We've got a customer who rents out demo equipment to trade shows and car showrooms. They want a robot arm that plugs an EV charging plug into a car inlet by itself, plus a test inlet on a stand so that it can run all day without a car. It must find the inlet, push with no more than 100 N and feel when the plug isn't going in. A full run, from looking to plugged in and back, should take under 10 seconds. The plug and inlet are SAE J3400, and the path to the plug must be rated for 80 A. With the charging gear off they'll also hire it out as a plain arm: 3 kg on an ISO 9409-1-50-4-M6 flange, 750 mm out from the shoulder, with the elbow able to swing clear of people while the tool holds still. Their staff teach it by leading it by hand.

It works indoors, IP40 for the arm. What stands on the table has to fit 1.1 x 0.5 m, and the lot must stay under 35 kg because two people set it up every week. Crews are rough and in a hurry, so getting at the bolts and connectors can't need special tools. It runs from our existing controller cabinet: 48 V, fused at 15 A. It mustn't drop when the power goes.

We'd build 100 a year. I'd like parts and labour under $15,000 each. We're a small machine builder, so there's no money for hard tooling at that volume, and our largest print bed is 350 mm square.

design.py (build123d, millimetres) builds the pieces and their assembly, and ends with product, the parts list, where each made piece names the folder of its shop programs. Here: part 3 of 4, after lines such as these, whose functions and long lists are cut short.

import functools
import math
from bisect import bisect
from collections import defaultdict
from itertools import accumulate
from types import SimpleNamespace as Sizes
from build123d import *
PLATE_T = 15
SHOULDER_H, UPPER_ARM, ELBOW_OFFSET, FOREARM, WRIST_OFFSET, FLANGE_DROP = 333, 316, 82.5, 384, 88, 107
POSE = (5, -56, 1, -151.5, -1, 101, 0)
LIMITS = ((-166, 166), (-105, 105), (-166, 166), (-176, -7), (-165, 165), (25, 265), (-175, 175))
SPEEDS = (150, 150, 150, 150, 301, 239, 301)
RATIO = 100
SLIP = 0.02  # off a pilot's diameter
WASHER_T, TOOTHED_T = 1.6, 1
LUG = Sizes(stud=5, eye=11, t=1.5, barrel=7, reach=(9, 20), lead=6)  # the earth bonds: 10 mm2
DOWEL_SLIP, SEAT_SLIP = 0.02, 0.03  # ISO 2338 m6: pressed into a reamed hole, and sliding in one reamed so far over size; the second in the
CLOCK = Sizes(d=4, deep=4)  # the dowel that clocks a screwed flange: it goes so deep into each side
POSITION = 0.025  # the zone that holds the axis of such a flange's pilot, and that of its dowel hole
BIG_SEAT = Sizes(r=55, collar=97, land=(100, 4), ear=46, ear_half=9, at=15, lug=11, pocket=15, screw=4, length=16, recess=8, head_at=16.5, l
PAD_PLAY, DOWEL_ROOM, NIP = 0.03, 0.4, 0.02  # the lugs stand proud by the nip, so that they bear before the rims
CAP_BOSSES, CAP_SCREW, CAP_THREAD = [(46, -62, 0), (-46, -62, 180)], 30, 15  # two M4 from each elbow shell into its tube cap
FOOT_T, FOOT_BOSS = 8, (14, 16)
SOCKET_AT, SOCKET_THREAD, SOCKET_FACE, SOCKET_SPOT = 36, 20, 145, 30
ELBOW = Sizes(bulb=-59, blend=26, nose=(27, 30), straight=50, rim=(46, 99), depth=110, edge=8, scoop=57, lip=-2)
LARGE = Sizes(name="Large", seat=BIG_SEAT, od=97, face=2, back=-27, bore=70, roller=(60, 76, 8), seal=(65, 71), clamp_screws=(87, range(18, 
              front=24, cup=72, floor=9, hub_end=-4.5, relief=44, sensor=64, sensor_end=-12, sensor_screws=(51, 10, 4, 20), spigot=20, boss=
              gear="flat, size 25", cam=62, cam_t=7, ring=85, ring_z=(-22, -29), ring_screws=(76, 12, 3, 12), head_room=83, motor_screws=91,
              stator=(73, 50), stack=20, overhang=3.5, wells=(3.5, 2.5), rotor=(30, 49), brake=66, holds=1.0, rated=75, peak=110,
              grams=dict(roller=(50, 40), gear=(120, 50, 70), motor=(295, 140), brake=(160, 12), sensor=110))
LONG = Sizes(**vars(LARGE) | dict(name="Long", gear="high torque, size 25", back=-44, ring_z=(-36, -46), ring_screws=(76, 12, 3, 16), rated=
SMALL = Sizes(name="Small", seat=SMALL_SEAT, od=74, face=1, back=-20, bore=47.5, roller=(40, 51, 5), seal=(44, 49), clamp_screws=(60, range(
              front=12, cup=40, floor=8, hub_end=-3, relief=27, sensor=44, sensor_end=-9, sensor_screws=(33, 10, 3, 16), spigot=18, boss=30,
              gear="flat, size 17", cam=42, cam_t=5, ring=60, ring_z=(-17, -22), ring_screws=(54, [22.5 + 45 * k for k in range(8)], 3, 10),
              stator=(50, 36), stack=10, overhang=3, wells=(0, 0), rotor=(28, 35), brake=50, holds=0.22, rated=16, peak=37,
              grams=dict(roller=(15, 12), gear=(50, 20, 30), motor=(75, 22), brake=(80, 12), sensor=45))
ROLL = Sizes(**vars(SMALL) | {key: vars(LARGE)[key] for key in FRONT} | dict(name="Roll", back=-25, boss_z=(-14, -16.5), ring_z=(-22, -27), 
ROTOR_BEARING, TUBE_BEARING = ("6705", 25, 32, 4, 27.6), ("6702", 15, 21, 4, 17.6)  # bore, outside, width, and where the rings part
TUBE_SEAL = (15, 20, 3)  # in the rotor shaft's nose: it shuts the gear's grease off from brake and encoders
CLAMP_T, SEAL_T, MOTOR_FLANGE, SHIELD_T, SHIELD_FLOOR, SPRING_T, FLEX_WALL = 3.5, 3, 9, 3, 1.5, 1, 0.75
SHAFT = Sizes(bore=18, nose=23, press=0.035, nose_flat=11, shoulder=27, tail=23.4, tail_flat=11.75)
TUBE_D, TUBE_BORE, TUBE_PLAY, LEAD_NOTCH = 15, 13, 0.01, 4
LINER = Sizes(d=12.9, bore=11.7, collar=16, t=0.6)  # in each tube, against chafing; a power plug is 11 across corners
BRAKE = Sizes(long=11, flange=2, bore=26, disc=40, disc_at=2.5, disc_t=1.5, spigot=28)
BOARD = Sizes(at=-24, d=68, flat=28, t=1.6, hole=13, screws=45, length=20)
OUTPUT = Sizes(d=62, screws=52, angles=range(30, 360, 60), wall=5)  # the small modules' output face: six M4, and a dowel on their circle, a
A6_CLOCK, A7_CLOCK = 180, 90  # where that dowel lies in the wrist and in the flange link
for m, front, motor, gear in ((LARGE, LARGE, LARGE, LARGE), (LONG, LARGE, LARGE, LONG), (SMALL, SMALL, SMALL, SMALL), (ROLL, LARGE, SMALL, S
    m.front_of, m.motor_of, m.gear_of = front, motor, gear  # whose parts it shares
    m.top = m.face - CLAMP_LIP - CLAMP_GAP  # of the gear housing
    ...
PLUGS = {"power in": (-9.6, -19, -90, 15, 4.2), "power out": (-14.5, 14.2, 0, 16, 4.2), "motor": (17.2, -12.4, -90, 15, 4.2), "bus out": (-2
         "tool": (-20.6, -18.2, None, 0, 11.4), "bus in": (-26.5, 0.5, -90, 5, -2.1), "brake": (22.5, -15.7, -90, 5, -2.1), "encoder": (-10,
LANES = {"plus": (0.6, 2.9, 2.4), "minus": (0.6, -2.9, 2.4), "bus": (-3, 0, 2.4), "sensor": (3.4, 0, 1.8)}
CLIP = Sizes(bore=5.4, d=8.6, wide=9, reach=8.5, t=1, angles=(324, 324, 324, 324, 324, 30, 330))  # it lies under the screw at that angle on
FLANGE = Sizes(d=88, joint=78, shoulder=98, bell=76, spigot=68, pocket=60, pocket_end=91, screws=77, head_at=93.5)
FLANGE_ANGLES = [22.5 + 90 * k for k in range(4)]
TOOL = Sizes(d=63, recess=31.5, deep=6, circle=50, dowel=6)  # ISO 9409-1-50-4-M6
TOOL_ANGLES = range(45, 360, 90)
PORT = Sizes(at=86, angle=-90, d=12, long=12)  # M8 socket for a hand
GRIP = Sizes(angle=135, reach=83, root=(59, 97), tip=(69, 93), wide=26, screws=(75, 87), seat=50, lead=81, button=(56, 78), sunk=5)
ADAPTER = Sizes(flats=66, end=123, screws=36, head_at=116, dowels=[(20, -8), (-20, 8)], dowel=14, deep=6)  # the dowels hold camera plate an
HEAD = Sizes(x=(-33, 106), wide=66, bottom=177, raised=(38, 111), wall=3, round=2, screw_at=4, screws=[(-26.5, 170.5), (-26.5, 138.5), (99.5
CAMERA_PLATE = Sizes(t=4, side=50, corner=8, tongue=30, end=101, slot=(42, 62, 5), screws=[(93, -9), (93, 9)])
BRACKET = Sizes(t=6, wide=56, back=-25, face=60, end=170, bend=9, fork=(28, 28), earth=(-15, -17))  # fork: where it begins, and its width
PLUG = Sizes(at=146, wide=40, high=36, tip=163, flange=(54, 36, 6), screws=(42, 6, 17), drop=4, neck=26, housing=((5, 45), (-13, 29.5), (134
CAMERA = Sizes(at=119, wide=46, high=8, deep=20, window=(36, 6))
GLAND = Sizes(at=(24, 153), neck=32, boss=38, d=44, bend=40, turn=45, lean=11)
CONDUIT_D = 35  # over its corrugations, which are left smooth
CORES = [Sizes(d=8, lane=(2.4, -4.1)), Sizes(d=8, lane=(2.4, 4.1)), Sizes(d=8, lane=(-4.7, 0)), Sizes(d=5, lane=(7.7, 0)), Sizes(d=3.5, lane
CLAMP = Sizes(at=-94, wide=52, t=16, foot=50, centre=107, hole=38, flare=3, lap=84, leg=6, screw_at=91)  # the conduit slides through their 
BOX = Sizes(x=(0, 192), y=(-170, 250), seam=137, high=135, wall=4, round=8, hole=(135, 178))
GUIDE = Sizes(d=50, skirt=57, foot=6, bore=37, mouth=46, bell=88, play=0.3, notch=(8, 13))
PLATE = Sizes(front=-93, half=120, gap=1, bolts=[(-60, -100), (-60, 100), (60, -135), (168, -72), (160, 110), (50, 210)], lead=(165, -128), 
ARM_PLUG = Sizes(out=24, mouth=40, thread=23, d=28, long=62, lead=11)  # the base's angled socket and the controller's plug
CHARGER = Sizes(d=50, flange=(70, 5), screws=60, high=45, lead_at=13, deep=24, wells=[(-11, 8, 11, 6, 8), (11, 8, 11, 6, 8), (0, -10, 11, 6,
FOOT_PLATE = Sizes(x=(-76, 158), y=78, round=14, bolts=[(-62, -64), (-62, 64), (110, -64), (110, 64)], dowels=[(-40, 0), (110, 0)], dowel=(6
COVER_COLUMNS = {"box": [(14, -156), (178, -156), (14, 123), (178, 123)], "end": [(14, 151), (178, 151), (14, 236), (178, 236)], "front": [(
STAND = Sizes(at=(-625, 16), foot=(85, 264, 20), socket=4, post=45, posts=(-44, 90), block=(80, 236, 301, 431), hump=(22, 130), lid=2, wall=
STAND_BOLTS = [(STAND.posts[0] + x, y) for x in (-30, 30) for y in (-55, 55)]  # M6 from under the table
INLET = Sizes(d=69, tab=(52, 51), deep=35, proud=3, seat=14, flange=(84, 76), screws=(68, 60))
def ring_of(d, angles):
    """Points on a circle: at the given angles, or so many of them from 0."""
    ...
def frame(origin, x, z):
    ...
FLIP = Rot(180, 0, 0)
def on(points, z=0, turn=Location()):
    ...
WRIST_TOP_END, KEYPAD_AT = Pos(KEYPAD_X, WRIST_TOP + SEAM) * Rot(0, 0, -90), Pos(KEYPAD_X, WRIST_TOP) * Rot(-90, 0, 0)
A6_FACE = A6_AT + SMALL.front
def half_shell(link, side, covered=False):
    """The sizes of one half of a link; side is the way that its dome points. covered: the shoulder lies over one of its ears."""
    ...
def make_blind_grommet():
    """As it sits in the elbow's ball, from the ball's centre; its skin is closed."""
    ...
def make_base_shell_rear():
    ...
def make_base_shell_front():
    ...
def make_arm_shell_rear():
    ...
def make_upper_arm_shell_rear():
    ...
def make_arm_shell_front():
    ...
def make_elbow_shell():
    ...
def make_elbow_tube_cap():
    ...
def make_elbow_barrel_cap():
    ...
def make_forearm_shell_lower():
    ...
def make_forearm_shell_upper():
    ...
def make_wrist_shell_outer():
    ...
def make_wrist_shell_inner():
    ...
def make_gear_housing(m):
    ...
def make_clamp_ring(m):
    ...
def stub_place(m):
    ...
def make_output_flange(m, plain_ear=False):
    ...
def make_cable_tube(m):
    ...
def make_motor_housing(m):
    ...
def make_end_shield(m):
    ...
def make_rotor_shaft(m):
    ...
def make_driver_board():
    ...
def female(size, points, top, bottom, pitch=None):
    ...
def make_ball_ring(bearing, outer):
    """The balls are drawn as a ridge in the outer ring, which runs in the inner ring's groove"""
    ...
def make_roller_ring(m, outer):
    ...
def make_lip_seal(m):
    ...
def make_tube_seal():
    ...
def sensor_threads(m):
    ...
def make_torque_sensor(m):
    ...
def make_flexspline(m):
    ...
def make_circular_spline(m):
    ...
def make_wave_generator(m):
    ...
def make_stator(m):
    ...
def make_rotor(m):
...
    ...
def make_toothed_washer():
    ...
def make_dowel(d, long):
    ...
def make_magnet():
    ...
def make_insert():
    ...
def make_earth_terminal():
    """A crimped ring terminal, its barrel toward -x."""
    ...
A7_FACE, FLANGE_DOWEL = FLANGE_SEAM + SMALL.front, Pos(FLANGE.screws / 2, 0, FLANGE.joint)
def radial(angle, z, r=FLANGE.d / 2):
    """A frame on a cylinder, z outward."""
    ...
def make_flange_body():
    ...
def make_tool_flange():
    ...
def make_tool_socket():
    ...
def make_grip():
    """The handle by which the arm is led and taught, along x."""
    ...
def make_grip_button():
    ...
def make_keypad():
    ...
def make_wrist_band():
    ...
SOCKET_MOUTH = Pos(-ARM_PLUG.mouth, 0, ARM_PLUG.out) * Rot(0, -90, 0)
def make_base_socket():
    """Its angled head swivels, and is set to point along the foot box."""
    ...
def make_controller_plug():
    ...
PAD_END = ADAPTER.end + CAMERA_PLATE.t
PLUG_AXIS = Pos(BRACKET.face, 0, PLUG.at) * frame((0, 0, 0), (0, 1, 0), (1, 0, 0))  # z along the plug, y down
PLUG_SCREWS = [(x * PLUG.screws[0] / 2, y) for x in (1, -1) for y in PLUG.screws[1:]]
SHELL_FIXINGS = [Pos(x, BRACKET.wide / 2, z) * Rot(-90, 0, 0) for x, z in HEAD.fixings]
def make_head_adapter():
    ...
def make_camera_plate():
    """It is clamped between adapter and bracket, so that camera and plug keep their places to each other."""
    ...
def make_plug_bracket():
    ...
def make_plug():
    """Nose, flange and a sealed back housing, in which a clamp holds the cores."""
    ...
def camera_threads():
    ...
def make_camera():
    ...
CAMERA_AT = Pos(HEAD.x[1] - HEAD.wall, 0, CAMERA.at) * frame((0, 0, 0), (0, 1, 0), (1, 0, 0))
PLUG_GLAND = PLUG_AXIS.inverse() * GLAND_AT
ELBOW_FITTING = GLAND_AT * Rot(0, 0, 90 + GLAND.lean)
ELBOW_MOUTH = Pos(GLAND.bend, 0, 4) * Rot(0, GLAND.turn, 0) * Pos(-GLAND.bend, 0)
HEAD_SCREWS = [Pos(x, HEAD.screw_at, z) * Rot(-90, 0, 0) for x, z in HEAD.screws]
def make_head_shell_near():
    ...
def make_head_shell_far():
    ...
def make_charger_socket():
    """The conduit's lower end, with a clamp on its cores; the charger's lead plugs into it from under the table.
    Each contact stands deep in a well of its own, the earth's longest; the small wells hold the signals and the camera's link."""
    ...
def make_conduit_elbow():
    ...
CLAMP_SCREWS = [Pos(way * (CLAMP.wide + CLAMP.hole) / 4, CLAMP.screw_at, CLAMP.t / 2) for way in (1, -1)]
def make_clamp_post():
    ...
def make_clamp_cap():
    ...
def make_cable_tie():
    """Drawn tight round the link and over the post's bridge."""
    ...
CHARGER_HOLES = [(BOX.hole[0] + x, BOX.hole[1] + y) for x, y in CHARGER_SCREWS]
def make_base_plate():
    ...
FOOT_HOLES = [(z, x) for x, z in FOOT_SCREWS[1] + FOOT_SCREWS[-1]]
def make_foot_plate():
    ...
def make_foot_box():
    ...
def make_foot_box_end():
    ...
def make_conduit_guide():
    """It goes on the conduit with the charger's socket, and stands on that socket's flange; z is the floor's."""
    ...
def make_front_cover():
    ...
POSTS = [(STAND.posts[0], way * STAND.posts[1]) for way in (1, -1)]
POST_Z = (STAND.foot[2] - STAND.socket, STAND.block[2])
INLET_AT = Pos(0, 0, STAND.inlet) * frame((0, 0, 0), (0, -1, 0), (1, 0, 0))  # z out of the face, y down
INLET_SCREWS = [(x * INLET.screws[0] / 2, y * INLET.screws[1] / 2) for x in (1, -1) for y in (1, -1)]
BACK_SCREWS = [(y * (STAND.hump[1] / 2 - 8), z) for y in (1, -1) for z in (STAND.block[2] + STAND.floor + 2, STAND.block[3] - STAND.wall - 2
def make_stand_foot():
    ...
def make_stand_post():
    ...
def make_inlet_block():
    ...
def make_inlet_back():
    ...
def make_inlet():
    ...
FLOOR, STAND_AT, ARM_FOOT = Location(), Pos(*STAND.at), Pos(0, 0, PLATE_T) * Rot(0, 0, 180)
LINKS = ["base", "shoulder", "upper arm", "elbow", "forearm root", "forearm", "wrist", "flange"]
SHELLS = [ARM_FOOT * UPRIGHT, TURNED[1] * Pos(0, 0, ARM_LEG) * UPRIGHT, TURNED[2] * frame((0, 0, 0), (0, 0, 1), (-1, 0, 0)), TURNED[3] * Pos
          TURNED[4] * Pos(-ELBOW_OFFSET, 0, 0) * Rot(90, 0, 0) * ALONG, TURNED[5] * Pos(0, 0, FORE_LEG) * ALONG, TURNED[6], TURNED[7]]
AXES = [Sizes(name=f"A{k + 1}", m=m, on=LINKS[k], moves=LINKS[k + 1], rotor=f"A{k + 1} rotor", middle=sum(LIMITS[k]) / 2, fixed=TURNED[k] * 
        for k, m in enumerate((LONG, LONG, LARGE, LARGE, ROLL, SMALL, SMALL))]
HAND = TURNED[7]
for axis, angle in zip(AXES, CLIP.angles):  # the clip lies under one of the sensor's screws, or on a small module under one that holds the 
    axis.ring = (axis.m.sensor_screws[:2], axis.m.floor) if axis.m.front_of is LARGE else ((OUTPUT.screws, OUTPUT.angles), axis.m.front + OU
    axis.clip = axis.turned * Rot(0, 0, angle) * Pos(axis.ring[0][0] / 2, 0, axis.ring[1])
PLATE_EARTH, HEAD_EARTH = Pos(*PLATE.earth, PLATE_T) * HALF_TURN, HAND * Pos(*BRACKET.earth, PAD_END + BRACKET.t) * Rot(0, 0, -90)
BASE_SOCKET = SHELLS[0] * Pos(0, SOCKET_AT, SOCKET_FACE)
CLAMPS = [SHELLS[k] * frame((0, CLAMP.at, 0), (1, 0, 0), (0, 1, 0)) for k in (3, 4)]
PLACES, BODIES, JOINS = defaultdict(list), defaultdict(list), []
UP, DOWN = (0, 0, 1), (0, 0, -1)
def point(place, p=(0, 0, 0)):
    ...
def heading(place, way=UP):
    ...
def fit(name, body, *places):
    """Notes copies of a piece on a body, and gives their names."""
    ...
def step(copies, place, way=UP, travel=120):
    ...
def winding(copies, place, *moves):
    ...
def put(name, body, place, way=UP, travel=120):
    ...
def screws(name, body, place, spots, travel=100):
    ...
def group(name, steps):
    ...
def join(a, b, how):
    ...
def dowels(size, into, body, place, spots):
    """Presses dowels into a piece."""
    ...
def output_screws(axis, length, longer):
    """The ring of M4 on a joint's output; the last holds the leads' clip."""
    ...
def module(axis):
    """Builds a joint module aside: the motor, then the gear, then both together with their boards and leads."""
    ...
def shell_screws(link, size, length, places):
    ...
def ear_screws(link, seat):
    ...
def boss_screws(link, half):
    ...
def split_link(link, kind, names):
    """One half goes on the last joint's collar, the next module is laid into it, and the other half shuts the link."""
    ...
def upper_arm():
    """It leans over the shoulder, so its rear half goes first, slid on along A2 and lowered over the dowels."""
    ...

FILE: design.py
def elbow_links():
    """The forearm's root takes its caps with the modules, and A5 slides in last, when the screw in the neck is tight."""
    main, tube, barrel = half_shell("elbow", -1), half_shell("tube cap", 1), half_shell("barrel cap", 1)
    cap = lambda name, link, half: [put(name, LINKS[link], SHELLS[link], travel=150), ear_screws(link, half.seats[0])]
    cap_screws = lambda link: shell_screws(link, BIG_SEAT, CAP_SCREW, main.cap_bosses)
    steps = [put("Elbow shell", LINKS[3], SHELLS[3], DOWN, 200), ear_screws(3, main.seats[0]), *cap("Elbow tube cap", 3, tube), cap_screws(3), *module(AXES[3])]
    steps[-1]["steps"] += cap("Elbow barrel cap", 4, barrel)
    steps += [step(["@A4"], SHELLS[3]), ear_screws(3, main.seats[1]), *cap("Elbow barrel cap", 3, barrel), *boss_screws(3, barrel),
              put("Elbow shell", LINKS[4], SHELLS[4], DOWN, 200), ear_screws(4, main.seats[1]), *boss_screws(4, barrel), *module(AXES[4])]
    steps[-1]["steps"] += cap("Elbow tube cap", 4, tube)
    steps += [winding(["@A5"], SHELLS[4], (0, 0, BIG_SEAT.proud + DOWEL_ROOM), (0, -250, 0)), ear_screws(4, main.seats[0]), cap_screws(4)]
    for k, link in enumerate((3, 4), 1):
        steps.append(put("Blind grommet", LINKS[link], SHELLS[link] * Pos(0, ELBOW.bulb), DOWN, 30))
        join(steps[-1], f"Elbow shell-{k}", "press")
    return steps


def foot():
    a1 = split_link(0, "base", ("Base shell front", "Base shell rear"))
    plate = Pos(0, 0, PLATE_T)
    arm_base = [*a1[2:], put("Base socket", "base", BASE_SOCKET), put("Foot plate", "base", plate, DOWN), screws("Sunk screw M5x16", "base", plate, on(FOOT_HOLES, 0, FLIP))]
    return [put("Base plate", "base", FLOOR), dowels(FOOT_PLATE.dowel, "Base plate-1", "base", FLOOR, on(FOOT_PLATE.dowels)), put("Charger socket", "base", plate * Pos(*BOX.hole)),
            put("Conduit guide", "base", Pos(*BOX.hole)), screws("Cap screw M4x20", "base", plate, on(CHARGER_HOLES, CHARGER.flange[1] + GUIDE.foot)),
            *a1[:2], group("base", arm_base), step(["@base"], FLOOR), screws("Button screw M8x20", "base", plate, on(FOOT_PLATE.bolts, FOOT_T), 200),
            put("Controller plug", "base", BASE_SOCKET * SOCKET_MOUTH, travel=40), *earth_stud("base", PLATE_EARTH)]


def earth_stud(body, place):
    """The toothed washer bites into bare metal."""
    return [put("Toothed washer M5", body, place, travel=30), put("Earth terminal", body, place * Pos(0, 0, TOOTHED_T), travel=30),
            put("Cap screw M5x8", body, place * Pos(0, 0, TOOTHED_T + LUG.t), travel=50)]


def covers():
    """They go on last, over the table's bolts and the base's plug, and come off again with the arm and the conduit in place."""
    steps = []
    for name, key, moves in (("Front cover", "front", [(0, 0, 26), (-130, 0, 0)]), ("Foot box", "box", [(0, 0, 40), (260, 0, 0)]), ("Foot box end", "end", [(0, 0, 2), (0, 130, 0)])):
        places = on(COVER_COLUMNS[key], PLATE_T)
        keepers, cover, magnets = screws("Sunk screw M5x12", "base", FLOOR, places, 40), put(name, "base", FLOOR), step(fit("Magnet 10x3", "base", *places), FLOOR, DOWN, 40)
        for magnet, keeper in zip(magnets["put"], keepers["put"]):
            join(magnet, cover, "glue")
            join(magnet, keeper, "magnet")
        steps = [keepers, *steps, group(key, [cover, magnets]), winding([f"@{key}"], FLOOR, *moves)]
    return steps


def flange_and_head():
    grip = HAND * Rot(0, 0, GRIP.angle)
    on_flange = lambda name, place=HAND, way=UP: put(name, "flange", place, way)
    steps = [on_flange("Flange body"), *output_screws(AXES[6], 10, 12),
             dowels((CLOCK.d, 2 * CLOCK.deep), "Flange body-1", "flange", HAND, [FLANGE_DOWEL * Pos(0, 0, -CLOCK.deep)]), on_flange("Tool flange"),
             screws("Cap screw M4x25", "flange", HAND, on(ring_of(FLANGE.screws, FLANGE_ANGLES), FLANGE.head_at)), on_flange("Tool socket", HAND * radial(PORT.angle, PORT.at)),
             handle := on_flange("Grip", grip, (1, 0, 0)), screws("Cap screw M3x12", "flange", grip, [radial(0, z, GRIP.seat) for z in GRIP.screws], 50)]
    for way in (1, -1):
        steps.append(put("Grip button", "flange", grip * Pos(0, way * (GRIP.wide / 2 - GRIP.sunk / 2 + 0.5)), (0, way, 0), 20))
        join(steps[-1], handle, "glue")
    steps += [dowels((TOOL.dowel, 12), "Tool flange-1", "flange", HAND, [Pos(TOOL.circle / 2, 0, FLANGE_DROP - 7)]), on_flange("Head adapter"),
              screws("Cap screw M6x16", "flange", HAND, on(ring_of(TOOL.circle, TOOL_ANGLES), ADAPTER.head_at)),
              dowels((CLOCK.d, ADAPTER.dowel), "Head adapter-1", "flange", HAND, on(ADAPTER.dowels, ADAPTER.end - ADAPTER.deep)),
              group("camera", [on_flange("Camera plate"), on_flange("Camera", HAND * CAMERA_AT, (0, -1, 0)), screws("Sunk screw M3x8", "flange", HAND, on(CAMERA_PLATE.screws, PAD_END))]),
              step(["@camera"], HAND), on_flange("Plug bracket"), screws("Sunk screw M4x16", "flange", HAND, on(ring_of(ADAPTER.screws, 4), PAD_END + BRACKET.t)), *earth_stud("flange", HEAD_EARTH),
              on_flange("Charging plug", HAND * PLUG_AXIS, (0, 1, 0)), screws("Cap screw M4x12", "flange", HAND * PLUG_AXIS, on(PLUG_SCREWS, PLUG.flange[2])),
              on_flange("Head shell far", HAND, (0, 1, 0)), screws("Sunk screw M3x10", "flange", HAND * Pos(0, (HEAD.wide - BRACKET.wide) / 2), SHELL_FIXINGS),
              on_flange("Head shell near", HAND, (0, -1, 0)), screws("Tapping screw 2.9x13", "flange", HAND, HEAD_SCREWS), on_flange("Conduit elbow", HAND * ELBOW_FITTING)]
    steps += [keypad := put("Keypad", "wrist", SHELLS[6] * KEYPAD_AT), band := put("Wrist band", "wrist", SHELLS[6])]
    join(keypad, "Wrist shell inner-1", "glue")
    join(band, "Wrist shell outer-1", "glue")
    return steps


def conduit_clamps():
    steps = []
    for k, at in enumerate(CLAMPS):
        link, head_behind = LINKS[3 + k], Rot(0, 180 * (heading(at, (1, 0, 0))[1] < 0), 0)
        steps += [put("Clamp post", link, at, (0, 1, 0)), tie := {"put": fit("Cable tie", link, at * head_behind), "in_place": "threaded"},
                  put("Clamp cap", link, at, (0, 1, 0)), screws("Tapping screw 2.9x13", link, at, CLAMP_SCREWS, 20)]
        join(tie, f"Elbow shell-{k + 1}", "clamp")
        join(tie, f"Clamp post-{k + 1}", "clamp")
        join(f"Clamp post-{k + 1}", f"Elbow shell-{k + 1}", "glue")  # the tie alone would let the sliding conduit tip it
    return steps


def stand():
    at, back = STAND_AT, [Pos(-STAND.block[0] - 4, y, z) * Rot(0, -90, 0) for y, z in BACK_SCREWS]
    inserts = step(fit("Insert M6x12", "base", *[at * place for place in on(STAND_BOLTS, 0, FLIP)]), at, DOWN, 30)
    for insert in inserts["put"]:
        join(insert, "Stand foot-1", "press")
    return [put("Stand foot", "base", at), inserts, step(fit("Stand post", "base", *[at * place for place in on(POSTS, POST_Z[0])]), at), screws("Sunk screw M8x30", "base", at, on(POSTS, 0, FLIP)),
            put("Inlet block", "base", at), *(winding(fit(name, "base", *[at * place for place in on(POSTS, POST_Z[1] + STAND.floor + up)]), at, (0, 0, 30), (-70, 0, 0))
                                              for name, up in (("Washer M8", 0), ("Button screw M8x25", WASHER_T))),
            put("Inlet", "base", at * INLET_AT, DOWN), screws("Tapping screw 2.9x13", "base", at * INLET_AT, on(INLET_SCREWS, -INLET.seat - 4, FLIP)),
            put("Inlet back", "base", at, (-1, 0, 0)), screws("Tapping screw 2.9x13", "base", at, back)]


ORDER = [*foot(), *split_link(1, "arm", ("Arm shell rear", "Arm shell front")), *upper_arm(), *elbow_links(),
         *split_link(5, "forearm", ("Forearm shell upper", "Forearm shell lower")), *split_link(6, "wrist", ("Wrist shell inner", "Wrist shell outer")), *flange_and_head(), *conduit_clamps(), *covers(), *stand()]


# ================================================================ cables
# Ways are rows of a point and a direction, on the axes of a driver board
# Plus and minus are cores of 2 mm2. The bus lead (six cores) and the motor's, brake's and sensor's are each drawn as one round cable
COLOURS = {"plus": "red rubber", "minus": "black rubber", "bus": "blue rubber", "sensor": "grey rubber"}
POLES, GATHERED = {"plus": 2.5, "minus": -2.5}, 0.55  # across a power plug; in a link the leads lie so much closer than in a grip
# The service loops. Rows about the joint's axis: angle from the clip, radius and height over the clip's eye; then, unless the way runs level and round, its direction outward, round and up
# The leads rise from the tube in an arch, wind down by so many quarter turns, and leave the clip under the last turn
COIL = Sizes(r=24, top=26, low=9, quarters=(11, 7, 11, 6, 12, 9))
ARCH = [(-130, 0, -24, 0, 0, 1), (-130, 5.5, -12.5, 2.6, 1, 2.8), (-90, 12, -4, 0.6, 1, 0.8), (-45, 16.5, 0, 0.3, 1, 0.1), (0, 18.5, 0, 0.05, 1, 0)]
LAST_BEND, AWAY = [(-80, 19, 4, -0.2, 1, -0.2)], [(58, 20, 2.8, 0.3, 1, 0.15), (100, 29, 4, 0.45, 1, 0.15)]
# The flange link is low, so its coil has a second turn inside the first, and its leads leave between the upper and the lower turn
FLAT_COIL = [(-990, 18.5, 14.5), (-900, 17.5, 14.5), (-810, 18.5, 14.5, 0.15, 1, 0), (-720, 24, 14.5), (-640, 24.5, 14.5), (-560, 24.5, 14.5), (-480, 25, 14), (-420, 25.5, 9, 0, 1, -0.25),
             (-360, 25.5, 4.5), (-270, 25, 3), (-170, 24.5, 3), (-80, 20, 2.5, -0.2, 1, 0)]
TOOL_WAY, BUTTON_WAY = [(90, 18.5, 4, -0.1, 1, 0.3), (170, 16, 7.5, 0.9, 1, 0)], [(60, 20.5, 6, 0.6, 1, 0.4)]
# Through each link, from the last joint's loop to the next board: the bundle's way, its twist in degrees a metre, the rows that the bus lead shares, and its own last row
FEEDS = [([(-94, -20, -4, 8, -8, -1), (-17, -46, 3, 9, 4, 1)], 0, 1, (-44, -22, -5, 1, 0, 0)),
         ([(32, 156, -123, 6, -5, 6), (33, 128, -86, -5, -5, 7), (-37, 38, -33, -6, -8, 3), (-44, -5, -19, 1, -8, -1), (-21, -39, -17, 8, -2, 1), (-9, -42, -1, 0, 3, 8)], 140, 4, (-34, -16, -11, 1, 0, 1)),
         ([(15, -41, 68, 2, -8, -5), (-10, -49, 17, 0, 2, -9)], 1100, 1, (-17, -35, 2, -3, 6, -8)),
         ([(-113, 82, -69, -5, -8, -4), (-112, 47, -78, 6, -8, 0), (-49, 14, -41, 4, -9, 5), (-45, -8, -25, 2, -5, 6), (-20, -39, -17, 9, -1, 1), (-9, -43, -3, 0, 2, 9)], 590, 4, (-38, -18, -9, 8, 1, 5)),
         ([(-34, 52, 14, -4, -9, 0), (-38, 31, 7, 0, -7, -8), (-38, -4, -16, 0, -3, -1), (-30, -33, -16, 8, -4, -4), (-14, -44, -6, 6, 1, 9)], 190, 3, (-35, -16, -7, 1, 0, 1)),
         ([(-34, -224, -115, -6, 5, 6), (-33, -197, -81, 6, 5, 7), (0, -160, -42, 0, 8, 7), (-4, -90, -12, -1, 9, 2)], -700, 4, (-19, -45, -6, -3, 9, 1)),
         ([(11, -57, -29, 3, -1, 9), (3, -50, 2, -1, 2, 1)], -1500, 2, (-5, -37, -1, -6, 6, -5))]
# Over each board, from a socket to the grip
LOOPS = {"plus": [(21, 0, 9, -1, -8, 3), (10, -7, 14, -9, 2, 0)], "minus": [(18, 9, 10, 1, -3, 1), (9, -5, 11, -9, -1, -2)], "bus": [(-18, 0, 6, 8, -1, 6), (-9, 0, 9, 9, 0, -2)], "sensor": [(13, 5, 13, -8, -8, 3)]}
# Round the board's edge, from the winding, the brake's rim and the encoder board
MOTOR_WAYS = {"Large": [(35, 0, -28.3, 9, 0, -2), (46, -1, -24, 5, -2, 9), (42, -10, -11, -6, -9, 4), (31, -32, -16, -6, -7, 0), (19, -39, -5, -3, 2, 8)],
              "Small": [(23.5, 0, -30.5, 1, 0, 0), (36, -1, -25, 2, -1, 3), (35, -25, -14, -1, -9, -3), (23, -40, -7, -7, 0, 9)]}
BRAKE_WAYS = {"Large": [(25.5, -21, -18, 6, -5, 0), (28, -31, -10, -3, -1, 8)], "Small": [(19, -16.5, -18, 6, -5, 0), (24, -28, -9, -1, 0, 8)]}
SENSOR_WAYS = {"Large": [(72, 15, -1.5, -0.1, 1, 0.1), (112, 19.5, 3.5, 0.7, 1, -0.1)], "Small": [(45, 17.5, -2.5, -0.3, 1, -0.4)]}  # about the joint's axis, from the clip
ENCODER_WAY = [(-10, 24.5, -7, 0, 1, 0), (-10, 28, -7, 0, 1, 0), (-10, 30.5, -4.5, 0, 0, 1)]
# The conduit is 1795 long, and bends to no less than three diameters anywhere in the cycle. Its slack lies in a bow round the elbow and another behind the wrist
# Its way, on the floor's axes: the link that each point keeps to, the point, and the direction
THROUGH_CLAMPS = [point(at, (0, CLAMP.centre, 0)) for at in CLAMPS]
CONDUIT = [("base", (131, 182, 135), (-22, 17, 96)), ("base", (88, 189, 224), (-47, -20, 90)), ("base", (68, 150, 295), (3, -66, 74)), ("base", (89, 100, 339), (55, -70, 46)),
           ("elbow", THROUGH_CLAMPS[0], (91, -5, 41)), ("elbow", (319, 0, 478), (19, -25, 95)), ("forearm root", (269, -10, 714), (-63, 9, 77)), ("forearm root", THROUGH_CLAMPS[1], (-99, 11, -5)),
           ("forearm", (-80, 148, 789), (-72, 70, 7)), ("forearm", (-190, 199, 756), (-80, 7, -59)), ("wrist", (-269, 165, 622), (-17, -57, -81))]


def via(body, place, p, way):
    return [body, point(place, p), heading(place, way)]


def cable(d, finish, *through):
    return {"d": d, "finish": finish, "through": list(through)}


def backward(spots):
    return [[body, p, [-v for v in way]] for body, p, way in spots[::-1]]


def by_board(axis, rows):
    return [via(axis.on, axis.board, row[:3], row[3:]) for row in rows]


def out_of(axis, name, across=0):
    """From a socket's contacts to the end of its plug."""
    x, y, facing, reach, high = PLUGS[name]
    return [via(axis.on, axis.board * Pos(x, y, high) * Rot(0, 0, facing), (far, across, 0), (1, 0, 0)) for far in (reach / 4, reach)]


def about(axis, rows):
    """Rows about a joint's axis, as points on its output."""
    eye = axis.clip * Pos(-axis.ring[0][0] / 2, 0, CLIP.d / 2)
    return [via(axis.moves, eye * Rot(0, 0, angle), (r, 0, z), way or (0, 1, 0)) for angle, r, z, *way in rows]


def service_loop(axis):
    """The leads' frames from the tube's mouth to the far side of the clip."""
    k, c, m = AXES.index(axis), COIL, axis.m
    if k < len(c.quarters):
        count = c.quarters[k] - 2
        rows = [(-90 * (2 + n), c.r, c.low + (c.top - c.low) * n / count) for n in range(count, -1, -1)] + LAST_BEND
    else:
        rows = FLAT_COIL
    start, _, top = rows[0]
    arch = [(start + angle, r, top + z, *way) for angle, r, z, *way in ARCH]
    clip = [via(axis.moves, axis.clip, (-CLIP.reach, way * CLIP.wide / 2, CLIP.d / 2), (0, 1, 0)) for way in (-1, 1)]
    mouth = axis.turned * Pos(0, 0, m.floor - 2) * Rot(0, 0, m.clock - axis.middle) * FLIP
    return [mouth, *bundle(mouth, about(axis, arch + rows[1:]) + clip)]


def in_lane(body, frames, name):
    x, y, _ = LANES[name]
    return [via(body, place, (GATHERED * x, GATHERED * y, 0), DOWN) for place in frames]


def through_joint(axis, name):
    """From the grip at the board to the clip on the output."""
    x, y, _ = LANES[name]
    return [*(via(axis.on, axis.board, (x, y, z), DOWN) for z in (BOARD.t, -2)), *in_lane(axis.moves, service_loop(axis), name)]


def bow(a, b):
    """The top of a half circle from a to b."""
    start, across = Vector(*a[1]), Vector(*b[1]) - Vector(*a[1])
    return via(a[0], Location(), tuple(start + across / 2 + Vector(*a[2]) * across.length / 2), tuple(across))


def bundle(start, spots, twist=0):
    """The leads' frames along a way, z backward, each turned as little as can be from the one before, and then by the twist, in degrees a metre."""
    frames = [start]
    for _, p, way in spots:
        across, before, back = Vector(*heading(frames[-1], (1, 0, 0))), Vector(*heading(frames[-1])), -Vector(*way)
        frames.append(frame(p, across - (before + back) * across.dot(back) / (1 + before.dot(back)), back) * Rot(0, 0, twist * math.dist(frames[-1].position, p) / 1000))
    return frames[1:]


def harness(name):
    """One lead from the base's socket to the first board, and from board to board. Its plugs pass the tubes one after the other, before grips and clips are closed."""
    (x, y, d), kind, pole = LANES[name], "bus" if name == "bus" else "power", POLES.get(name, 0)
    cables, mouth = [], BASE_SOCKET * Pos(0, 0, -12)
    start, away = [via("base", mouth, (x, y, 0), DOWN)], [mouth]
    for axis, (rows, twist, shared, last) in zip(AXES, FEEDS):
        run = in_lane(axis.on, [*away[1:], *bundle(away[-1], by_board(axis, rows), twist)], name)
        run = run if pole else run[:len(away) - 1 + shared] + by_board(axis, [last])
        cables.append(cable(d, COLOURS[name], *start, *run, *backward(out_of(axis, f"{kind} in", pole))))
        start, clip = [*out_of(axis, f"{kind} out", -pole), *by_board(axis, LOOPS[name]), *through_joint(axis, name)], service_loop(axis)[-1]
        away = [clip, *bundle(clip, about(axis, AWAY))]
    return cables


def leads(axis):
    """Motor, brake and encoder leads go round the board's edge; the torque sensor's comes back by the loop and the tube."""
    size, m = axis.m.motor_of.name, axis.m
    ways = (("motor", 3.4, MOTOR_WAYS[size]), ("brake", 2, BRAKE_WAYS[size]), ("encoder", 0.8, ENCODER_WAY))
    stub = [via(axis.moves, axis.turned * stub_place(m), (0, 0, m.floor + z), UP) for z in (-4, -1)]
    back = backward([*out_of(axis, "sensor"), *by_board(axis, LOOPS["sensor"]), *through_joint(axis, "sensor"), *about(axis, SENSOR_WAYS[m.front_of.name])])
    return [*(cable(d, "black rubber", *by_board(axis, rows), *backward(out_of(axis, name))) for name, d, rows in ways),
            cable(LANES["sensor"][2], COLOURS["sensor"], *stub, *back)]


def flange_leads():
    """Behind A7: the tool's fused pair, the bus's end in the keypad, and the lead from there to the grip's buttons."""
    a7, keypad, grip, port = AXES[6], SHELLS[6] * KEYPAD_AT, HAND * Rot(0, 0, GRIP.angle), HAND * radial(PORT.angle, PORT.at)
    (x, y, _, _, high), cables = PLUGS["tool"], []
    for name, pole in POLES.items():
        plug, tube = by_board(a7, [(x, y + pole / 2, z, *UP) for z in (high - 3, high)]), through_joint(a7, name)
        pair = in_lane("flange", bundle(service_loop(a7)[-1], about(a7, TOOL_WAY)), name)
        cables.append(cable(LANES[name][2], COLOURS[name], *plug, bow(plug[-1], tube[0]), *tube, *pair, via("flange", port, (1, -pole / 2, -12), (-1, 0, 4))))
    return [*cables, cable(LANES["bus"][2], COLOURS["bus"], *out_of(a7, "bus out"), *by_board(a7, [(-14, 0, 14, *UP)]), via("wrist", keypad, (9, 14, -6), UP)),
            cable(LANES["bus"][2], "grey rubber", via("wrist", keypad, (19, 6, -6), DOWN), *through_joint(a7, "bus"), *about(a7, BUTTON_WAY),
                  *(via("flange", grip, (r, 0, GRIP.lead), (1, 0, 0)) for r in (FLANGE.pocket / 2, GRIP.button[0] + 7)))]


def along_conduit(lane=(0, 0), into_head=False):
    """From the charger's socket to the mouth of the head's elbow."""
    socket, fitting = Pos(*BOX.hole, PLATE_T + CHARGER.high), HAND * ELBOW_FITTING
    spots = [*(via("base", socket, (0, 0, z), UP) for z in (-14, 0)), *(via(body, FLOOR, p, way) for body, p, way in CONDUIT), *(via("flange", fitting * ELBOW_MOUTH, (0, 0, z), DOWN) for z in (18, 3))]
    spots += [via("flange", fitting, (0, 0, z), DOWN) for z in (4, -13)] * into_head
    return [via(body, place, (*lane, 0), DOWN) for (body, _, _), place in zip(spots, bundle(socket * FLIP, spots))]


def outer_cables():
    """The charger's cores end in the clamps of the socket and of the plug's housing, which also has the camera's socket and a stud for the bracket's earth."""
    cores = [cable(core.d, "black rubber", *along_conduit(core.lane, into_head=True)) for core in CORES]
    (back, front), _, (top, _) = PLUG.housing
    camera = cable(CORES[-1].d, "black rubber", via("flange", HAND, (front - 8, 0, top), (1, 0, -1)), via("flange", HAND, (sum(CAMERA_PLATE.slot[:2]) / 2, 0, ADAPTER.end + 1), (2, 0, -1)),
                   via("flange", HAND * CAMERA_AT, (0, 0, -CAMERA.deep), UP))
    barrel = lambda body, stud: via(body, stud, (-LUG.reach[1], 0, TOOTHED_T + LUG.barrel / 2), (1, 0, 0))
    earths = [cable(LUG.lead, "green rubber", via("base", Pos(*BOX.hole), (-CHARGER.d / 2, 0, PLATE_T + CHARGER.lead_at), (-1, 0, 0)), barrel("base", PLATE_EARTH)),
              cable(LUG.lead, "green rubber", via("flange", HAND, (back, 22, top + 9), (-1, 0, 0)), barrel("flange", HEAD_EARTH))]
    controller = cable(ARM_PLUG.lead, "black rubber", via("base", BASE_SOCKET * SOCKET_MOUTH, (0, 0, ARM_PLUG.long - 10), UP), *(via("base", Pos(*PLATE.lead), (0, 0, z), DOWN) for z in (PLATE_T, 1)))
    return [cable(CONDUIT_D, "black plastic", *along_conduit()), *cores, camera, *earths, controller]


# ================================================================ pieces
CAST, WROUGHT = "aluminium A356", "aluminium 6061-T6"  # the castings are hardened to T6, which has no step of its own
MADE = [(CAST, "white paint", ["Base shell front", "Base shell rear", "Arm shell front", "Arm shell rear", "Upper arm shell rear", "Elbow shell", "Elbow tube cap", "Elbow barrel cap",
                               "Forearm shell lower", "Forearm shell upper", "Wrist shell inner", "Wrist shell outer"]),
        (WROUGHT, "aluminium", [*(f"{m.name} {name}" for m in (LARGE, SMALL) for name in ("gear housing", "clamp ring", "output flange", "motor housing", "end shield")),
                                "Long gear housing", "Roll gear housing", "A2 output flange", "Flange body", "Tool flange", "Base plate", "Foot plate"]),
        (WROUGHT, "black anodised", ["Head adapter", "Camera plate"]), ("aluminium 5052-H32", "aluminium", ["Plug bracket"]), ("aluminium 6063-T6", "aluminium", ["Stand post"]),
        ("stainless steel 304", "steel", [f"{m.name} cable tube" for m in (LONG, LARGE, ROLL, SMALL)]),
        ("alloy steel 42CrMo4", "steel", ["Large rotor shaft", "Small rotor shaft"]), ("FR4", "green plastic", ["Driver board"]), ("PETG", "grey plastic", ["Wrist band"]),
        ("PETG", "white plastic", ["Grip", "Head shell near", "Head shell far", "Clamp post", "Clamp cap", "Foot box", "Foot box end", "Conduit guide", "Front cover", "Stand foot", "Inlet block", "Inlet back"])]


def bought(what, material, finish, grams, **more):
    return {"bought": what, "material": material, "finish": finish, "grams": grams, **more}


def male(d, pitch, long):
    return [{"male": True, "d": d, "pitch": pitch, "from": [0, 0, 0], "to": [0, 0, -long]}]


def module_pieces(m):
    large, g, gear = m is LARGE, m.grams, f"strain wave gear set, {m.gear}, {RATIO}:1"
    pieces = {"tube liner": bought(f"flanged nylon sleeve {LINER.d} x {LINER.bore}", "PA6", "white plastic", 2.5)}
    if "gear" in g:
        pieces |= {name: bought(gear, "steel", finish, grams) for name, finish, grams in zip(("circular spline", "flexspline", "wave generator"), ("steel", "steel", "blackened steel"), g["gear"])}
    if "sensor" in g:
        sensor = f"strain-gauge joint torque sensor, {150 if large else 40} N m, with its own 24-bit converter, 3.3 V, serial output on a 4-pole socket"
        pieces["torque sensor"] = bought(sensor, "steel", "steel", g["sensor"], threads=sensor_threads(m))
    if "motor" in g:
        rollers = "crossed roller bearing {} x {} x {}".format(*m.roller)
        motor = f"frameless brushless motor {m.stator[0]} x {m.stack}, 48 V, " + ("1.2 N m at 7.5 A, 1.6 N m at 10 A" if large else "0.27 N m at 3.5 A, 0.55 N m at 7 A")
        brake = f"spring-applied brake 48 V 5 W, {m.holds} N m"
        pieces |= {"roller outer ring": bought(rollers, "steel", "steel", g["roller"][0]), "roller inner ring": bought(rollers, "steel", "steel", g["roller"][1]),
                   "stator": bought(motor, "steel", "copper", g["motor"][0]), "rotor": bought(motor, "steel", "steel", g["motor"][1]),
                   "brake body": bought(brake, "steel", "blackened steel", g["brake"][0], threads=female(3, board_screws(), m.end - BRAKE.long, m.end - BRAKE.long + 6.5)),
                   "brake disc": bought(brake, "steel", "steel", g["brake"][1]), "lip seal": bought("shaft seal {} x {} x {}".format(*m.seal, SEAL_T), "rubber NBR", "black rubber", 3 if large else 2)}
    return {f"{m.name} {name}": piece for name, piece in pieces.items()}

def all_pieces():
    pieces = {name: {"folder": name.lower().replace(" ", "_"), "material": material, "finish": finish} for material, finish, names in MADE for name in names}
    standards = {"Cap screw": "ISO4762", "Sunk screw": "ISO10642", "Button screw": "ISO7380", "Tapping screw": "TAPPING", "Dowel": "ISO2338", "Washer": "ISO7089", "Magnet": "MAGNET", "Insert": "INSERT"}
    for name in PLACES:
        kind, _, size = name.rpartition(" ")
        if kind in standards:
            pieces[name] = {"bought": f"{standards[kind]} {size}"}
    for bearing, weights in ((ROTOR_BEARING, (4, 3)), (TUBE_BEARING, (2, 1.5))):
        for ring, grams in zip(("outer", "inner"), weights):
            pieces[f"Bearing {bearing[0]} {ring} ring"] = bought("sealed ball bearing {}, {} x {} x {}".format(*bearing), "steel", "steel", grams)
    inward = lambda place, d, pitch, deep: [{"male": False, "d": d, "pitch": pitch, "from": point(place), "to": point(place, (0, 0, -deep))}]
    arm_thread = inward(SOCKET_MOUTH, ARM_PLUG.thread, 1, 12)[0] | {"male": True}
    pieces |= module_pieces(LARGE) | module_pieces(LONG) | module_pieces(SMALL) | module_pieces(ROLL) | {
        "Earth terminal": bought("ring terminal M5, 10 mm2", "copper", "tin", 4), "Toothed washer M5": bought("toothed washer DIN 6798 A, M5", "steel", "zinc steel", 0.3),
        "Cable tie": bought("cable tie 7.6 x 450, 530 N", "PA6", "white plastic", 6, flexible=True),
        "Wave spring": bought("wave spring for a 32 mm bearing, 40 N", "spring steel", "steel", 0.4, flexible=True),
        "Tube seal": bought("shaft seal {} x {} x {}".format(*TUBE_SEAL), "rubber NBR", "black rubber", 0.6),
        "Board grip": bought("slit grommet 13 for four leads", "rubber EPDM", "black rubber", 0.5), "Lead clip": bought("rubber-lined steel P-clip for 5 to 6 mm, band 9, for M4", "steel", "zinc steel", 2),
        "Blind grommet": bought("blind grommet for a hole of 10 in a wall of 4", "silicone", "white plastic", 0.8),
        "Motor encoder ring": bought("inductive encoder rotor 36 on a clamp hub, 17 bit", "aluminium", "green plastic", 7, threads=clamp_thread(SHAFT.tail)),
        "Output encoder ring": bought("inductive encoder rotor 36 on a clamp hub, 19 bit", "aluminium", "green plastic", 5, threads=clamp_thread(TUBE_D)),
        "Encoder board": bought("dual inductive encoder stator board 3.3 V, with three spacers", "FR4", "green plastic", 10),
        "Base socket": bought("angled swivel panel socket M23 on an M20 thread, 8 poles, 48 V 30 A", "brass", "nickel", 90, threads=[*male(SOCKET_THREAD, 1.5, 12), arm_thread]),
        "Controller plug": bought("round plug M23, 8 poles, 48 V 30 A", "brass", "nickel", 90, threads=inward(Location(), ARM_PLUG.thread, 1, 10)),
        "Tool socket": bought("M8 panel socket with cap, 4 poles, 48 V 3 A", "brass", "black plastic", 8, threads=male(8, 1, 12)),
        "Grip button": bought("sealed key switch 22 x 24", "plastic", "dark grey plastic", 3),
        "Keypad": bought("round keypad 62, five keys, 48 V, CAN with a 120 ohm end resistor", "plastic", "dark grey plastic", 20),
        "Charging plug": bought("SAE J3400 plug for robots, 1000 V 80 A, with thermistors and a sealed back housing with cord clamp, IP67", "PA6-GF30 V0", "black plastic", 330,
                                threads=inward(PLUG_GLAND, GLAND.neck, 1.5, 13)),
        "Camera": bought("stereo camera module, USB, 5 V 2 W", "plastic", "black plastic", 20,
                         threads=[inward(Pos(x, CAMERA.high / 2, z) * Rot(-90, 0, 0), 3, 0.5, 5)[0] for x, z in camera_threads()]),
        "Inlet": bought("SAE J3400 dummy inlet", "PA6-GF30", "black plastic", 200),
        "Charger socket": bought("touch-proof flange socket for a conduit, with cord clamp: DC 1000 V 80 A, earth, pilot, proximity, thermistors, USB 5 V", "PA6-GF30 V0", "black plastic", 160),
        "Conduit elbow": bought(f"sealed swivel conduit elbow M32, {GLAND.turn} degrees", "PA6 V0", "black plastic", 30, threads=male(GLAND.neck, 1.5, 12))}
    return pieces


def flange_tolerances():
    """The pilots and dowel holes of the screwed flanges, each by its diameter and a point on its axis."""
    slip, output, tool = CLOCK.d + DOWEL_SLIP, Pos(OUTPUT.screws / 2, 0), Pos(TOOL.circle / 2, 0)
    features = {"Small output flange": [(OUTPUT.d - SLIP, Pos(), SMALL.front - 1), (CLOCK.d, output, SMALL.front - 1)],
                "Wrist shell inner": [(OUTPUT.d, Pos(), A6_FACE - 0.5), (slip, Rot(0, 0, A6_CLOCK) * output, A6_FACE + 1)],
                "Flange body": [(OUTPUT.d, Pos(), A7_FACE - 1), (slip, Rot(0, 0, A7_CLOCK) * output, A7_FACE + 1), (FLANGE.spigot, Pos(), FLANGE.joint - 1), (CLOCK.d, FLANGE_DOWEL, -1)],
                "Tool flange": [(FLANGE.spigot - SLIP, Pos(), FLANGE.joint - 1), (slip, FLANGE_DOWEL, 1), (TOOL.recess, Pos(), FLANGE_DROP - 1), (TOOL.dowel, tool, FLANGE_DROP - 1)],
                "Head adapter": [(TOOL.recess - SLIP, Pos(), FLANGE_DROP - 1), (TOOL.dowel + DOWEL_SLIP, tool, FLANGE_DROP + 1)]}
    return {name: {"features": [{"at": point(axis, (0, 0, z)), "d": d, "position": POSITION} for d, axis, z in rows]} for name, rows in features.items()}


# The arm lifts the plug on to the inlet's axis, feels its way in by the torque sensors, and comes back
SEARCHING, LOOKING = (18, -20, -12, -80, 10, 88, 15), (6, -50, 6, -157, 3, 87, 14)
MEASURING, LINED_UP = (-10.1, -36, 8, -165, 6, 129.1, -7.5), (-10.27, -16.08, 8, -142.8, 2.76, 126.84, -4.24)
ENTERING, PLUGGED_IN = (-10.14, -10.99, 8, -137.67, 1.9, 126.76, -3.42), (-9.97, -6.07, 8, -132.32, 1.05, 126.3, -2.64)
CYCLE = [(SEARCHING, 1.1), (LOOKING, 1.1), (MEASURING, 0.7), (MEASURING, 0.3), (LINED_UP, 0.6), (ENTERING, 0.4), (PLUGGED_IN, 0.6), (PLUGGED_IN, 0.4), (ENTERING, 0.4), (LINED_UP, 0.3), (POSE, 0.9)]

if __name__ == "__main__":
    assembly = Compound(children=[
        *[place * make_motor_housing(LARGE) for place in PLACES["Large motor housing"]],  # Large motor housing
        *[place * make_ball_ring(ROTOR_BEARING, outer=True) for place in PLACES["Bearing 6705 outer ring"]],  # Bearing 6705 outer ring
        *[place * make_ball_ring(ROTOR_BEARING, outer=False) for place in PLACES["Bearing 6705 inner ring"]],  # Bearing 6705 inner ring
        *[place * make_rotor_shaft(LARGE) for place in PLACES["Large rotor shaft"]],  # Large rotor shaft
        *[place * make_stator(LARGE) for place in PLACES["Large stator"]],  # Large stator
        *[place * make_rotor(LARGE) for place in PLACES["Large rotor"]],  # Large rotor
        *[place * make_ball_ring(TUBE_BEARING, outer=True) for place in PLACES["Bearing 6702 outer ring"]],  # Bearing 6702 outer ring
        *[place * make_ball_ring(TUBE_BEARING, outer=False) for place in PLACES["Bearing 6702 inner ring"]],  # Bearing 6702 inner ring
        *[place * make_tube_seal() for place in PLACES["Tube seal"]],  # Tube seal
        *[place * make_end_shield(LARGE) for place in PLACES["Large end shield"]],  # Large end shield
        *[place * make_wave_spring() for place in PLACES["Wave spring"]],  # Wave spring
        *[place * make_brake_body(LARGE) for place in PLACES["Large brake body"]],  # Large brake body
        *[place * make_brake_disc(LARGE) for place in PLACES["Large brake disc"]],  # Large brake disc
        *[place * make_motor_encoder_ring() for place in PLACES["Motor encoder ring"]],  # Motor encoder ring
        *[place * make_wave_generator(LONG) for place in PLACES["Long wave generator"]],  # Long wave generator
        *[place * make_gear_housing(LONG) for place in PLACES["Long gear housing"]],  # Long gear housing
        *[place * make_roller_ring(LARGE, outer=True) for place in PLACES["Large roller outer ring"]],  # Large roller outer ring
        *[place * make_roller_ring(LARGE, outer=False) for place in PLACES["Large roller inner ring"]],  # Large roller inner ring
        *[place * make_clamp_ring(LARGE) for place in PLACES["Large clamp ring"]],  # Large clamp ring
        *[place * make_lip_seal(LARGE) for place in PLACES["Large lip seal"]],  # Large lip seal
        *[place * make_output_flange(LARGE) for place in PLACES["Large output flange"]],  # Large output flange
        *[place * make_output_flange(LARGE, plain_ear=True) for place in PLACES["A2 output flange"]],  # A2 output flange
        *[place * make_torque_sensor(LARGE) for place in PLACES["Large torque sensor"]],  # Large torque sensor
        *[place * make_flexspline(LONG) for place in PLACES["Long flexspline"]],  # Long flexspline
        *[place * make_circular_spline(LONG) for place in PLACES["Long circular spline"]],  # Long circular spline
        *[place * make_cable_tube(LONG) for place in PLACES["Long cable tube"]],  # Long cable tube
        *[place * make_tube_liner(LONG) for place in PLACES["Long tube liner"]],  # Long tube liner
        *[place * make_dowel(4, 8) for place in PLACES["Dowel 4x8"]],  # Dowel 4x8
        *[place * make_dowel(4, 14) for place in PLACES["Dowel 4x14"]],  # Dowel 4x14
        *[place * make_dowel(6, 20) for place in PLACES["Dowel 6x20"]],  # Dowel 6x20
        *[place * make_dowel(6, 12) for place in PLACES["Dowel 6x12"]],  # Dowel 6x12
        *[place * make_dowel(8, 12) for place in PLACES["Dowel 8x12"]],  # Dowel 8x12
        *[place * make_dowel(6, 10) for place in PLACES["Dowel 6x10"]],  # Dowel 6x10
        *[place * make_output_encoder_ring() for place in PLACES["Output encoder ring"]],  # Output encoder ring
        *[place * make_encoder_board() for place in PLACES["Encoder board"]],  # Encoder board
        *[place * make_driver_board() for place in PLACES["Driver board"]],  # Driver board
        *[place * make_board_grip() for place in PLACES["Board grip"]],  # Board grip
        *[place * make_lead_clip() for place in PLACES["Lead clip"]],  # Lead clip
        *[place * make_base_shell_front() for place in PLACES["Base shell front"]],  # Base shell front
        *[place * make_base_shell_rear() for place in PLACES["Base shell rear"]],  # Base shell rear
        *[place * make_base_socket() for place in PLACES["Base socket"]],  # Base socket
        *[place * make_controller_plug() for place in PLACES["Controller plug"]],  # Controller plug
        *[place * make_foot_plate() for place in PLACES["Foot plate"]],  # Foot plate
        *[place * make_base_plate() for place in PLACES["Base plate"]],  # Base plate
        *[place * make_charger_socket() for place in PLACES["Charger socket"]],  # Charger socket
        *[place * make_conduit_guide() for place in PLACES["Conduit guide"]],  # Conduit guide
        *[place * make_earth_terminal() for place in PLACES["Earth terminal"]],  # Earth terminal
        *[place * make_toothed_washer() for place in PLACES["Toothed washer M5"]],  # Toothed washer M5
        *[place * make_arm_shell_front() for place in PLACES["Arm shell front"]],  # Arm shell front
        *[place * make_arm_shell_rear() for place in PLACES["Arm shell rear"]],  # Arm shell rear
        *[place * make_upper_arm_shell_rear() for place in PLACES["Upper arm shell rear"]],  # Upper arm shell rear
        *[place * make_wave_generator(LARGE) for place in PLACES["Large wave generator"]],  # Large wave generator
        *[place * make_gear_housing(LARGE) for place in PLACES["Large gear housing"]],  # Large gear housing
        *[place * make_flexspline(LARGE) for place in PLACES["Large flexspline"]],  # Large flexspline
        *[place * make_circular_spline(LARGE) for place in PLACES["Large circular spline"]],  # Large circular spline
        *[place * make_cable_tube(LARGE) for place in PLACES["Large cable tube"]],  # Large cable tube
        *[place * make_tube_liner(LARGE) for place in PLACES["Large tube liner"]],  # Large tube liner
        *[place * make_elbow_barrel_cap() for place in PLACES["Elbow barrel cap"]],  # Elbow barrel cap
        *[place * make_elbow_shell() for place in PLACES["Elbow shell"]],  # Elbow shell
        *[place * make_elbow_tube_cap() for place in PLACES["Elbow tube cap"]],  # Elbow tube cap
        *[place * make_blind_grommet() for place in PLACES["Blind grommet"]],  # Blind grommet
        *[place * make_motor_housing(SMALL) for place in PLACES["Small motor housing"]],  # Small motor housing
        *[place * make_rotor_shaft(SMALL) for place in PLACES["Small rotor shaft"]],  # Small rotor shaft
        *[place * make_stator(SMALL) for place in PLACES["Small stator"]],  # Small stator
        *[place * make_rotor(SMALL) for place in PLACES["Small rotor"]],  # Small rotor
        *[place * make_end_shield(SMALL) for place in PLACES["Small end shield"]],  # Small end shield
        *[place * make_brake_body(SMALL) for place in PLACES["Small brake body"]],  # Small brake body
        *[place * make_brake_disc(SMALL) for place in PLACES["Small brake disc"]],  # Small brake disc
        *[place * make_wave_generator(SMALL) for place in PLACES["Small wave generator"]],  # Small wave generator
        *[place * make_gear_housing(ROLL) for place in PLACES["Roll gear housing"]],  # Roll gear housing
        *[place * make_torque_sensor(ROLL) for place in PLACES["Roll torque sensor"]],  # Roll torque sensor
        *[place * make_cable_tube(ROLL) for place in PLACES["Roll cable tube"]],  # Roll cable tube
        *[place * make_tube_liner(ROLL) for place in PLACES["Roll tube liner"]],  # Roll tube liner
        *[place * make_roller_ring(SMALL, outer=True) for place in PLACES["Small roller outer ring"]],  # Small roller outer ring
        *[place * make_roller_ring(SMALL, outer=False) for place in PLACES["Small roller inner ring"]],  # Small roller inner ring
        *[place * make_clamp_ring(SMALL) for place in PLACES["Small clamp ring"]],  # Small clamp ring
        *[place * make_lip_seal(SMALL) for place in PLACES["Small lip seal"]],  # Small lip seal
        *[place * make_output_flange(SMALL) for place in PLACES["Small output flange"]],  # Small output flange
        *[place * make_torque_sensor(SMALL) for place in PLACES["Small torque sensor"]],  # Small torque sensor
        *[place * make_flexspline(SMALL) for place in PLACES["Small flexspline"]],  # Small flexspline
        *[place * make_circular_spline(SMALL) for place in PLACES["Small circular spline"]],  # Small circular spline
        *[place * make_cable_tube(SMALL) for place in PLACES["Small cable tube"]],  # Small cable tube
        *[place * make_tube_liner(SMALL) for place in PLACES["Small tube liner"]],  # Small tube liner
        *[place * make_gear_housing(SMALL) for place in PLACES["Small gear housing"]],  # Small gear housing
        *[place * make_forearm_shell_upper() for place in PLACES["Forearm shell upper"]],  # Forearm shell upper
        *[place * make_forearm_shell_lower() for place in PLACES["Forearm shell lower"]],  # Forearm shell lower
        *[place * make_wrist_shell_inner() for place in PLACES["Wrist shell inner"]],  # Wrist shell inner
        *[place * make_wrist_shell_outer() for place in PLACES["Wrist shell outer"]],  # Wrist shell outer
        *[place * make_flange_body() for place in PLACES["Flange body"]],  # Flange body
        *[place * make_tool_flange() for place in PLACES["Tool flange"]],  # Tool flange
        *[place * make_tool_socket() for place in PLACES["Tool socket"]],  # Tool socket
        *[place * make_grip() for place in PLACES["Grip"]],  # Grip
        *[place * make_grip_button() for place in PLACES["Grip button"]],  # Grip button
        *[place * make_head_adapter() for place in PLACES["Head adapter"]],  # Head adapter
        *[place * make_camera_plate() for place in PLACES["Camera plate"]],  # Camera plate
        *[place * make_plug_bracket() for place in PLACES["Plug bracket"]],  # Plug bracket
        *[place * make_plug() for place in PLACES["Charging plug"]],  # Charging plug
        *[place * make_head_shell_near() for place in PLACES["Head shell near"]],  # Head shell near
        *[place * make_camera() for place in PLACES["Camera"]],  # Camera
        *[place * make_head_shell_far() for place in PLACES["Head shell far"]],  # Head shell far
        *[place * make_conduit_elbow() for place in PLACES["Conduit elbow"]],  # Conduit elbow
        *[place * make_keypad() for place in PLACES["Keypad"]],  # Keypad
        *[place * make_wrist_band() for place in PLACES["Wrist band"]],  # Wrist band
        *[place * make_clamp_post() for place in PLACES["Clamp post"]],  # Clamp post
        *[place * make_cable_tie() for place in PLACES["Cable tie"]],  # Cable tie
        *[place * make_clamp_cap() for place in PLACES["Clamp cap"]],  # Clamp cap
        *[place * make_front_cover() for place in PLACES["Front cover"]],  # Front cover
        *[place * make_magnet() for place in PLACES["Magnet 10x3"]],  # Magnet 10x3
        *[place * make_foot_box() for place in PLACES["Foot box"]],  # Foot box
        *[place * make_foot_box_end() for place in PLACES["Foot box end"]],  # Foot box end
        *[place * make_insert() for place in PLACES["Insert M6x12"]],  # Insert M6x12
        *[place * make_stand_foot() for place in PLACES["Stand foot"]],  # Stand foot
        *[place * make_stand_post() for place in PLACES["Stand post"]],  # Stand post
        *[place * make_inlet_block() for place in PLACES["Inlet block"]],  # Inlet block
        *[place * make_washer() for place in PLACES["Washer M8"]],  # Washer M8
        *[place * make_inlet() for place in PLACES["Inlet"]],  # Inlet
        *[place * make_inlet_back() for place in PLACES["Inlet back"]],  # Inlet back
        *[place * make_button_screw(20) for place in PLACES["Button screw M8x20"]],  # Button screw M8x20
        *[place * make_button_screw(25) for place in PLACES["Button screw M8x25"]],  # Button screw M8x25
        *[place * make_cap_screw(2, 8) for place in PLACES["Cap screw M2x8"]],  # Cap screw M2x8
        *[place * make_cap_screw(3, 8) for place in PLACES["Cap screw M3x8"]],  # Cap screw M3x8
        *[place * make_cap_screw(3, 10) for place in PLACES["Cap screw M3x10"]],  # Cap screw M3x10
        *[place * make_cap_screw(3, 12) for place in PLACES["Cap screw M3x12"]],  # Cap screw M3x12
        *[place * make_cap_screw(3, 16) for place in PLACES["Cap screw M3x16"]],  # Cap screw M3x16
        *[place * make_cap_screw(3, 20) for place in PLACES["Cap screw M3x20"]],  # Cap screw M3x20
        *[place * make_cap_screw(4, 10) for place in PLACES["Cap screw M4x10"]],  # Cap screw M4x10
        *[place * make_cap_screw(4, 12) for place in PLACES["Cap screw M4x12"]],  # Cap screw M4x12
        *[place * make_cap_screw(4, 16) for place in PLACES["Cap screw M4x16"]],  # Cap screw M4x16
        *[place * make_cap_screw(4, 20) for place in PLACES["Cap screw M4x20"]],  # Cap screw M4x20
        *[place * make_cap_screw(4, 25) for place in PLACES["Cap screw M4x25"]],  # Cap screw M4x25
        *[place * make_cap_screw(4, 30) for place in PLACES["Cap screw M4x30"]],  # Cap screw M4x30
        *[place * make_cap_screw(4, 35) for place in PLACES["Cap screw M4x35"]],  # Cap screw M4x35
        *[place * make_cap_screw(5, 8) for place in PLACES["Cap screw M5x8"]],  # Cap screw M5x8
        *[place * make_cap_screw(5, 10) for place in PLACES["Cap screw M5x10"]],  # Cap screw M5x10
        *[place * make_cap_screw(6, 16) for place in PLACES["Cap screw M6x16"]],  # Cap screw M6x16
        *[place * make_sunk_screw(3, 8) for place in PLACES["Sunk screw M3x8"]],  # Sunk screw M3x8
        *[place * make_sunk_screw(3, 10) for place in PLACES["Sunk screw M3x10"]],  # Sunk screw M3x10
        *[place * make_sunk_screw(4, 16) for place in PLACES["Sunk screw M4x16"]],  # Sunk screw M4x16
        *[place * make_sunk_screw(5, 12) for place in PLACES["Sunk screw M5x12"]],  # Sunk screw M5x12
        *[place * make_sunk_screw(5, 16) for place in PLACES["Sunk screw M5x16"]],  # Sunk screw M5x16
        *[place * make_sunk_screw(8, 30) for place in PLACES["Sunk screw M8x30"]],  # Sunk screw M8x30
        *[place * make_tapping_screw(2.9, 13) for place in PLACES["Tapping screw 2.9x13"]],  # Tapping screw 2.9x13
    ])

    product = {
        "name": "Automatic EV charging robot arm",
        "yearly": 100,
        "pieces": all_pieces(),
        "bodies": {name: BODIES[name] for name in [*LINKS, *(axis.rotor for axis in AXES)]},
        "joins": JOINS,  # every metric screw of the arm and the head is set with a medium thread locker, which is not listed
        # The ranges are the bare arm's. The controller also keeps the links off each other and the foot. With the conduit on, it holds A1 to -20..45, A2 to -60..0, A3 to -15..30,
        # A4 to -168..-70, A5 to -20..20, A6 to 80..135 and A7 to -15..30 degrees, where the conduit needs about 1720 of its 1795 at three diameters' radius
        "joints": [joint for axis, (low, high), angle in zip(AXES, LIMITS, POSE) for joint in (
            {"name": axis.name, "type": "hinge", "on": axis.on, "moves": axis.moves, "at": point(axis.fixed), "axis": heading(axis.fixed), "range": [low - angle, high - angle]},
            {"name": axis.rotor, "type": "hinge", "on": axis.on, "moves": axis.rotor, "at": point(axis.fixed, (0, 0, axis.m.stack_top)), "axis": heading(axis.fixed)})],
        "couples": [{"follows": axis.rotor, "drive": axis.name, "ratio": -RATIO, "between": axis.gear, "unit": True} for axis in AXES],
        # Rated: the lesser of the gear's mean limit and the motor's torque x 100 x the gear's efficiency (0.75 on A1 and A2, 0.7 on A3 and A4, 0.6 to 0.67 on the rest)
        "drives": [{"joint": axis.name, "by": axis.motor, "rated": axis.m.rated, "peak": axis.m.peak, "speed": speed, "brake": True} for axis, speed in zip(AXES, SPEEDS)],
        "tools": [{"on": "Tool flange-1", "at": point(HAND, (0, 0, FLANGE_DROP)), "payload_kg": 3}],
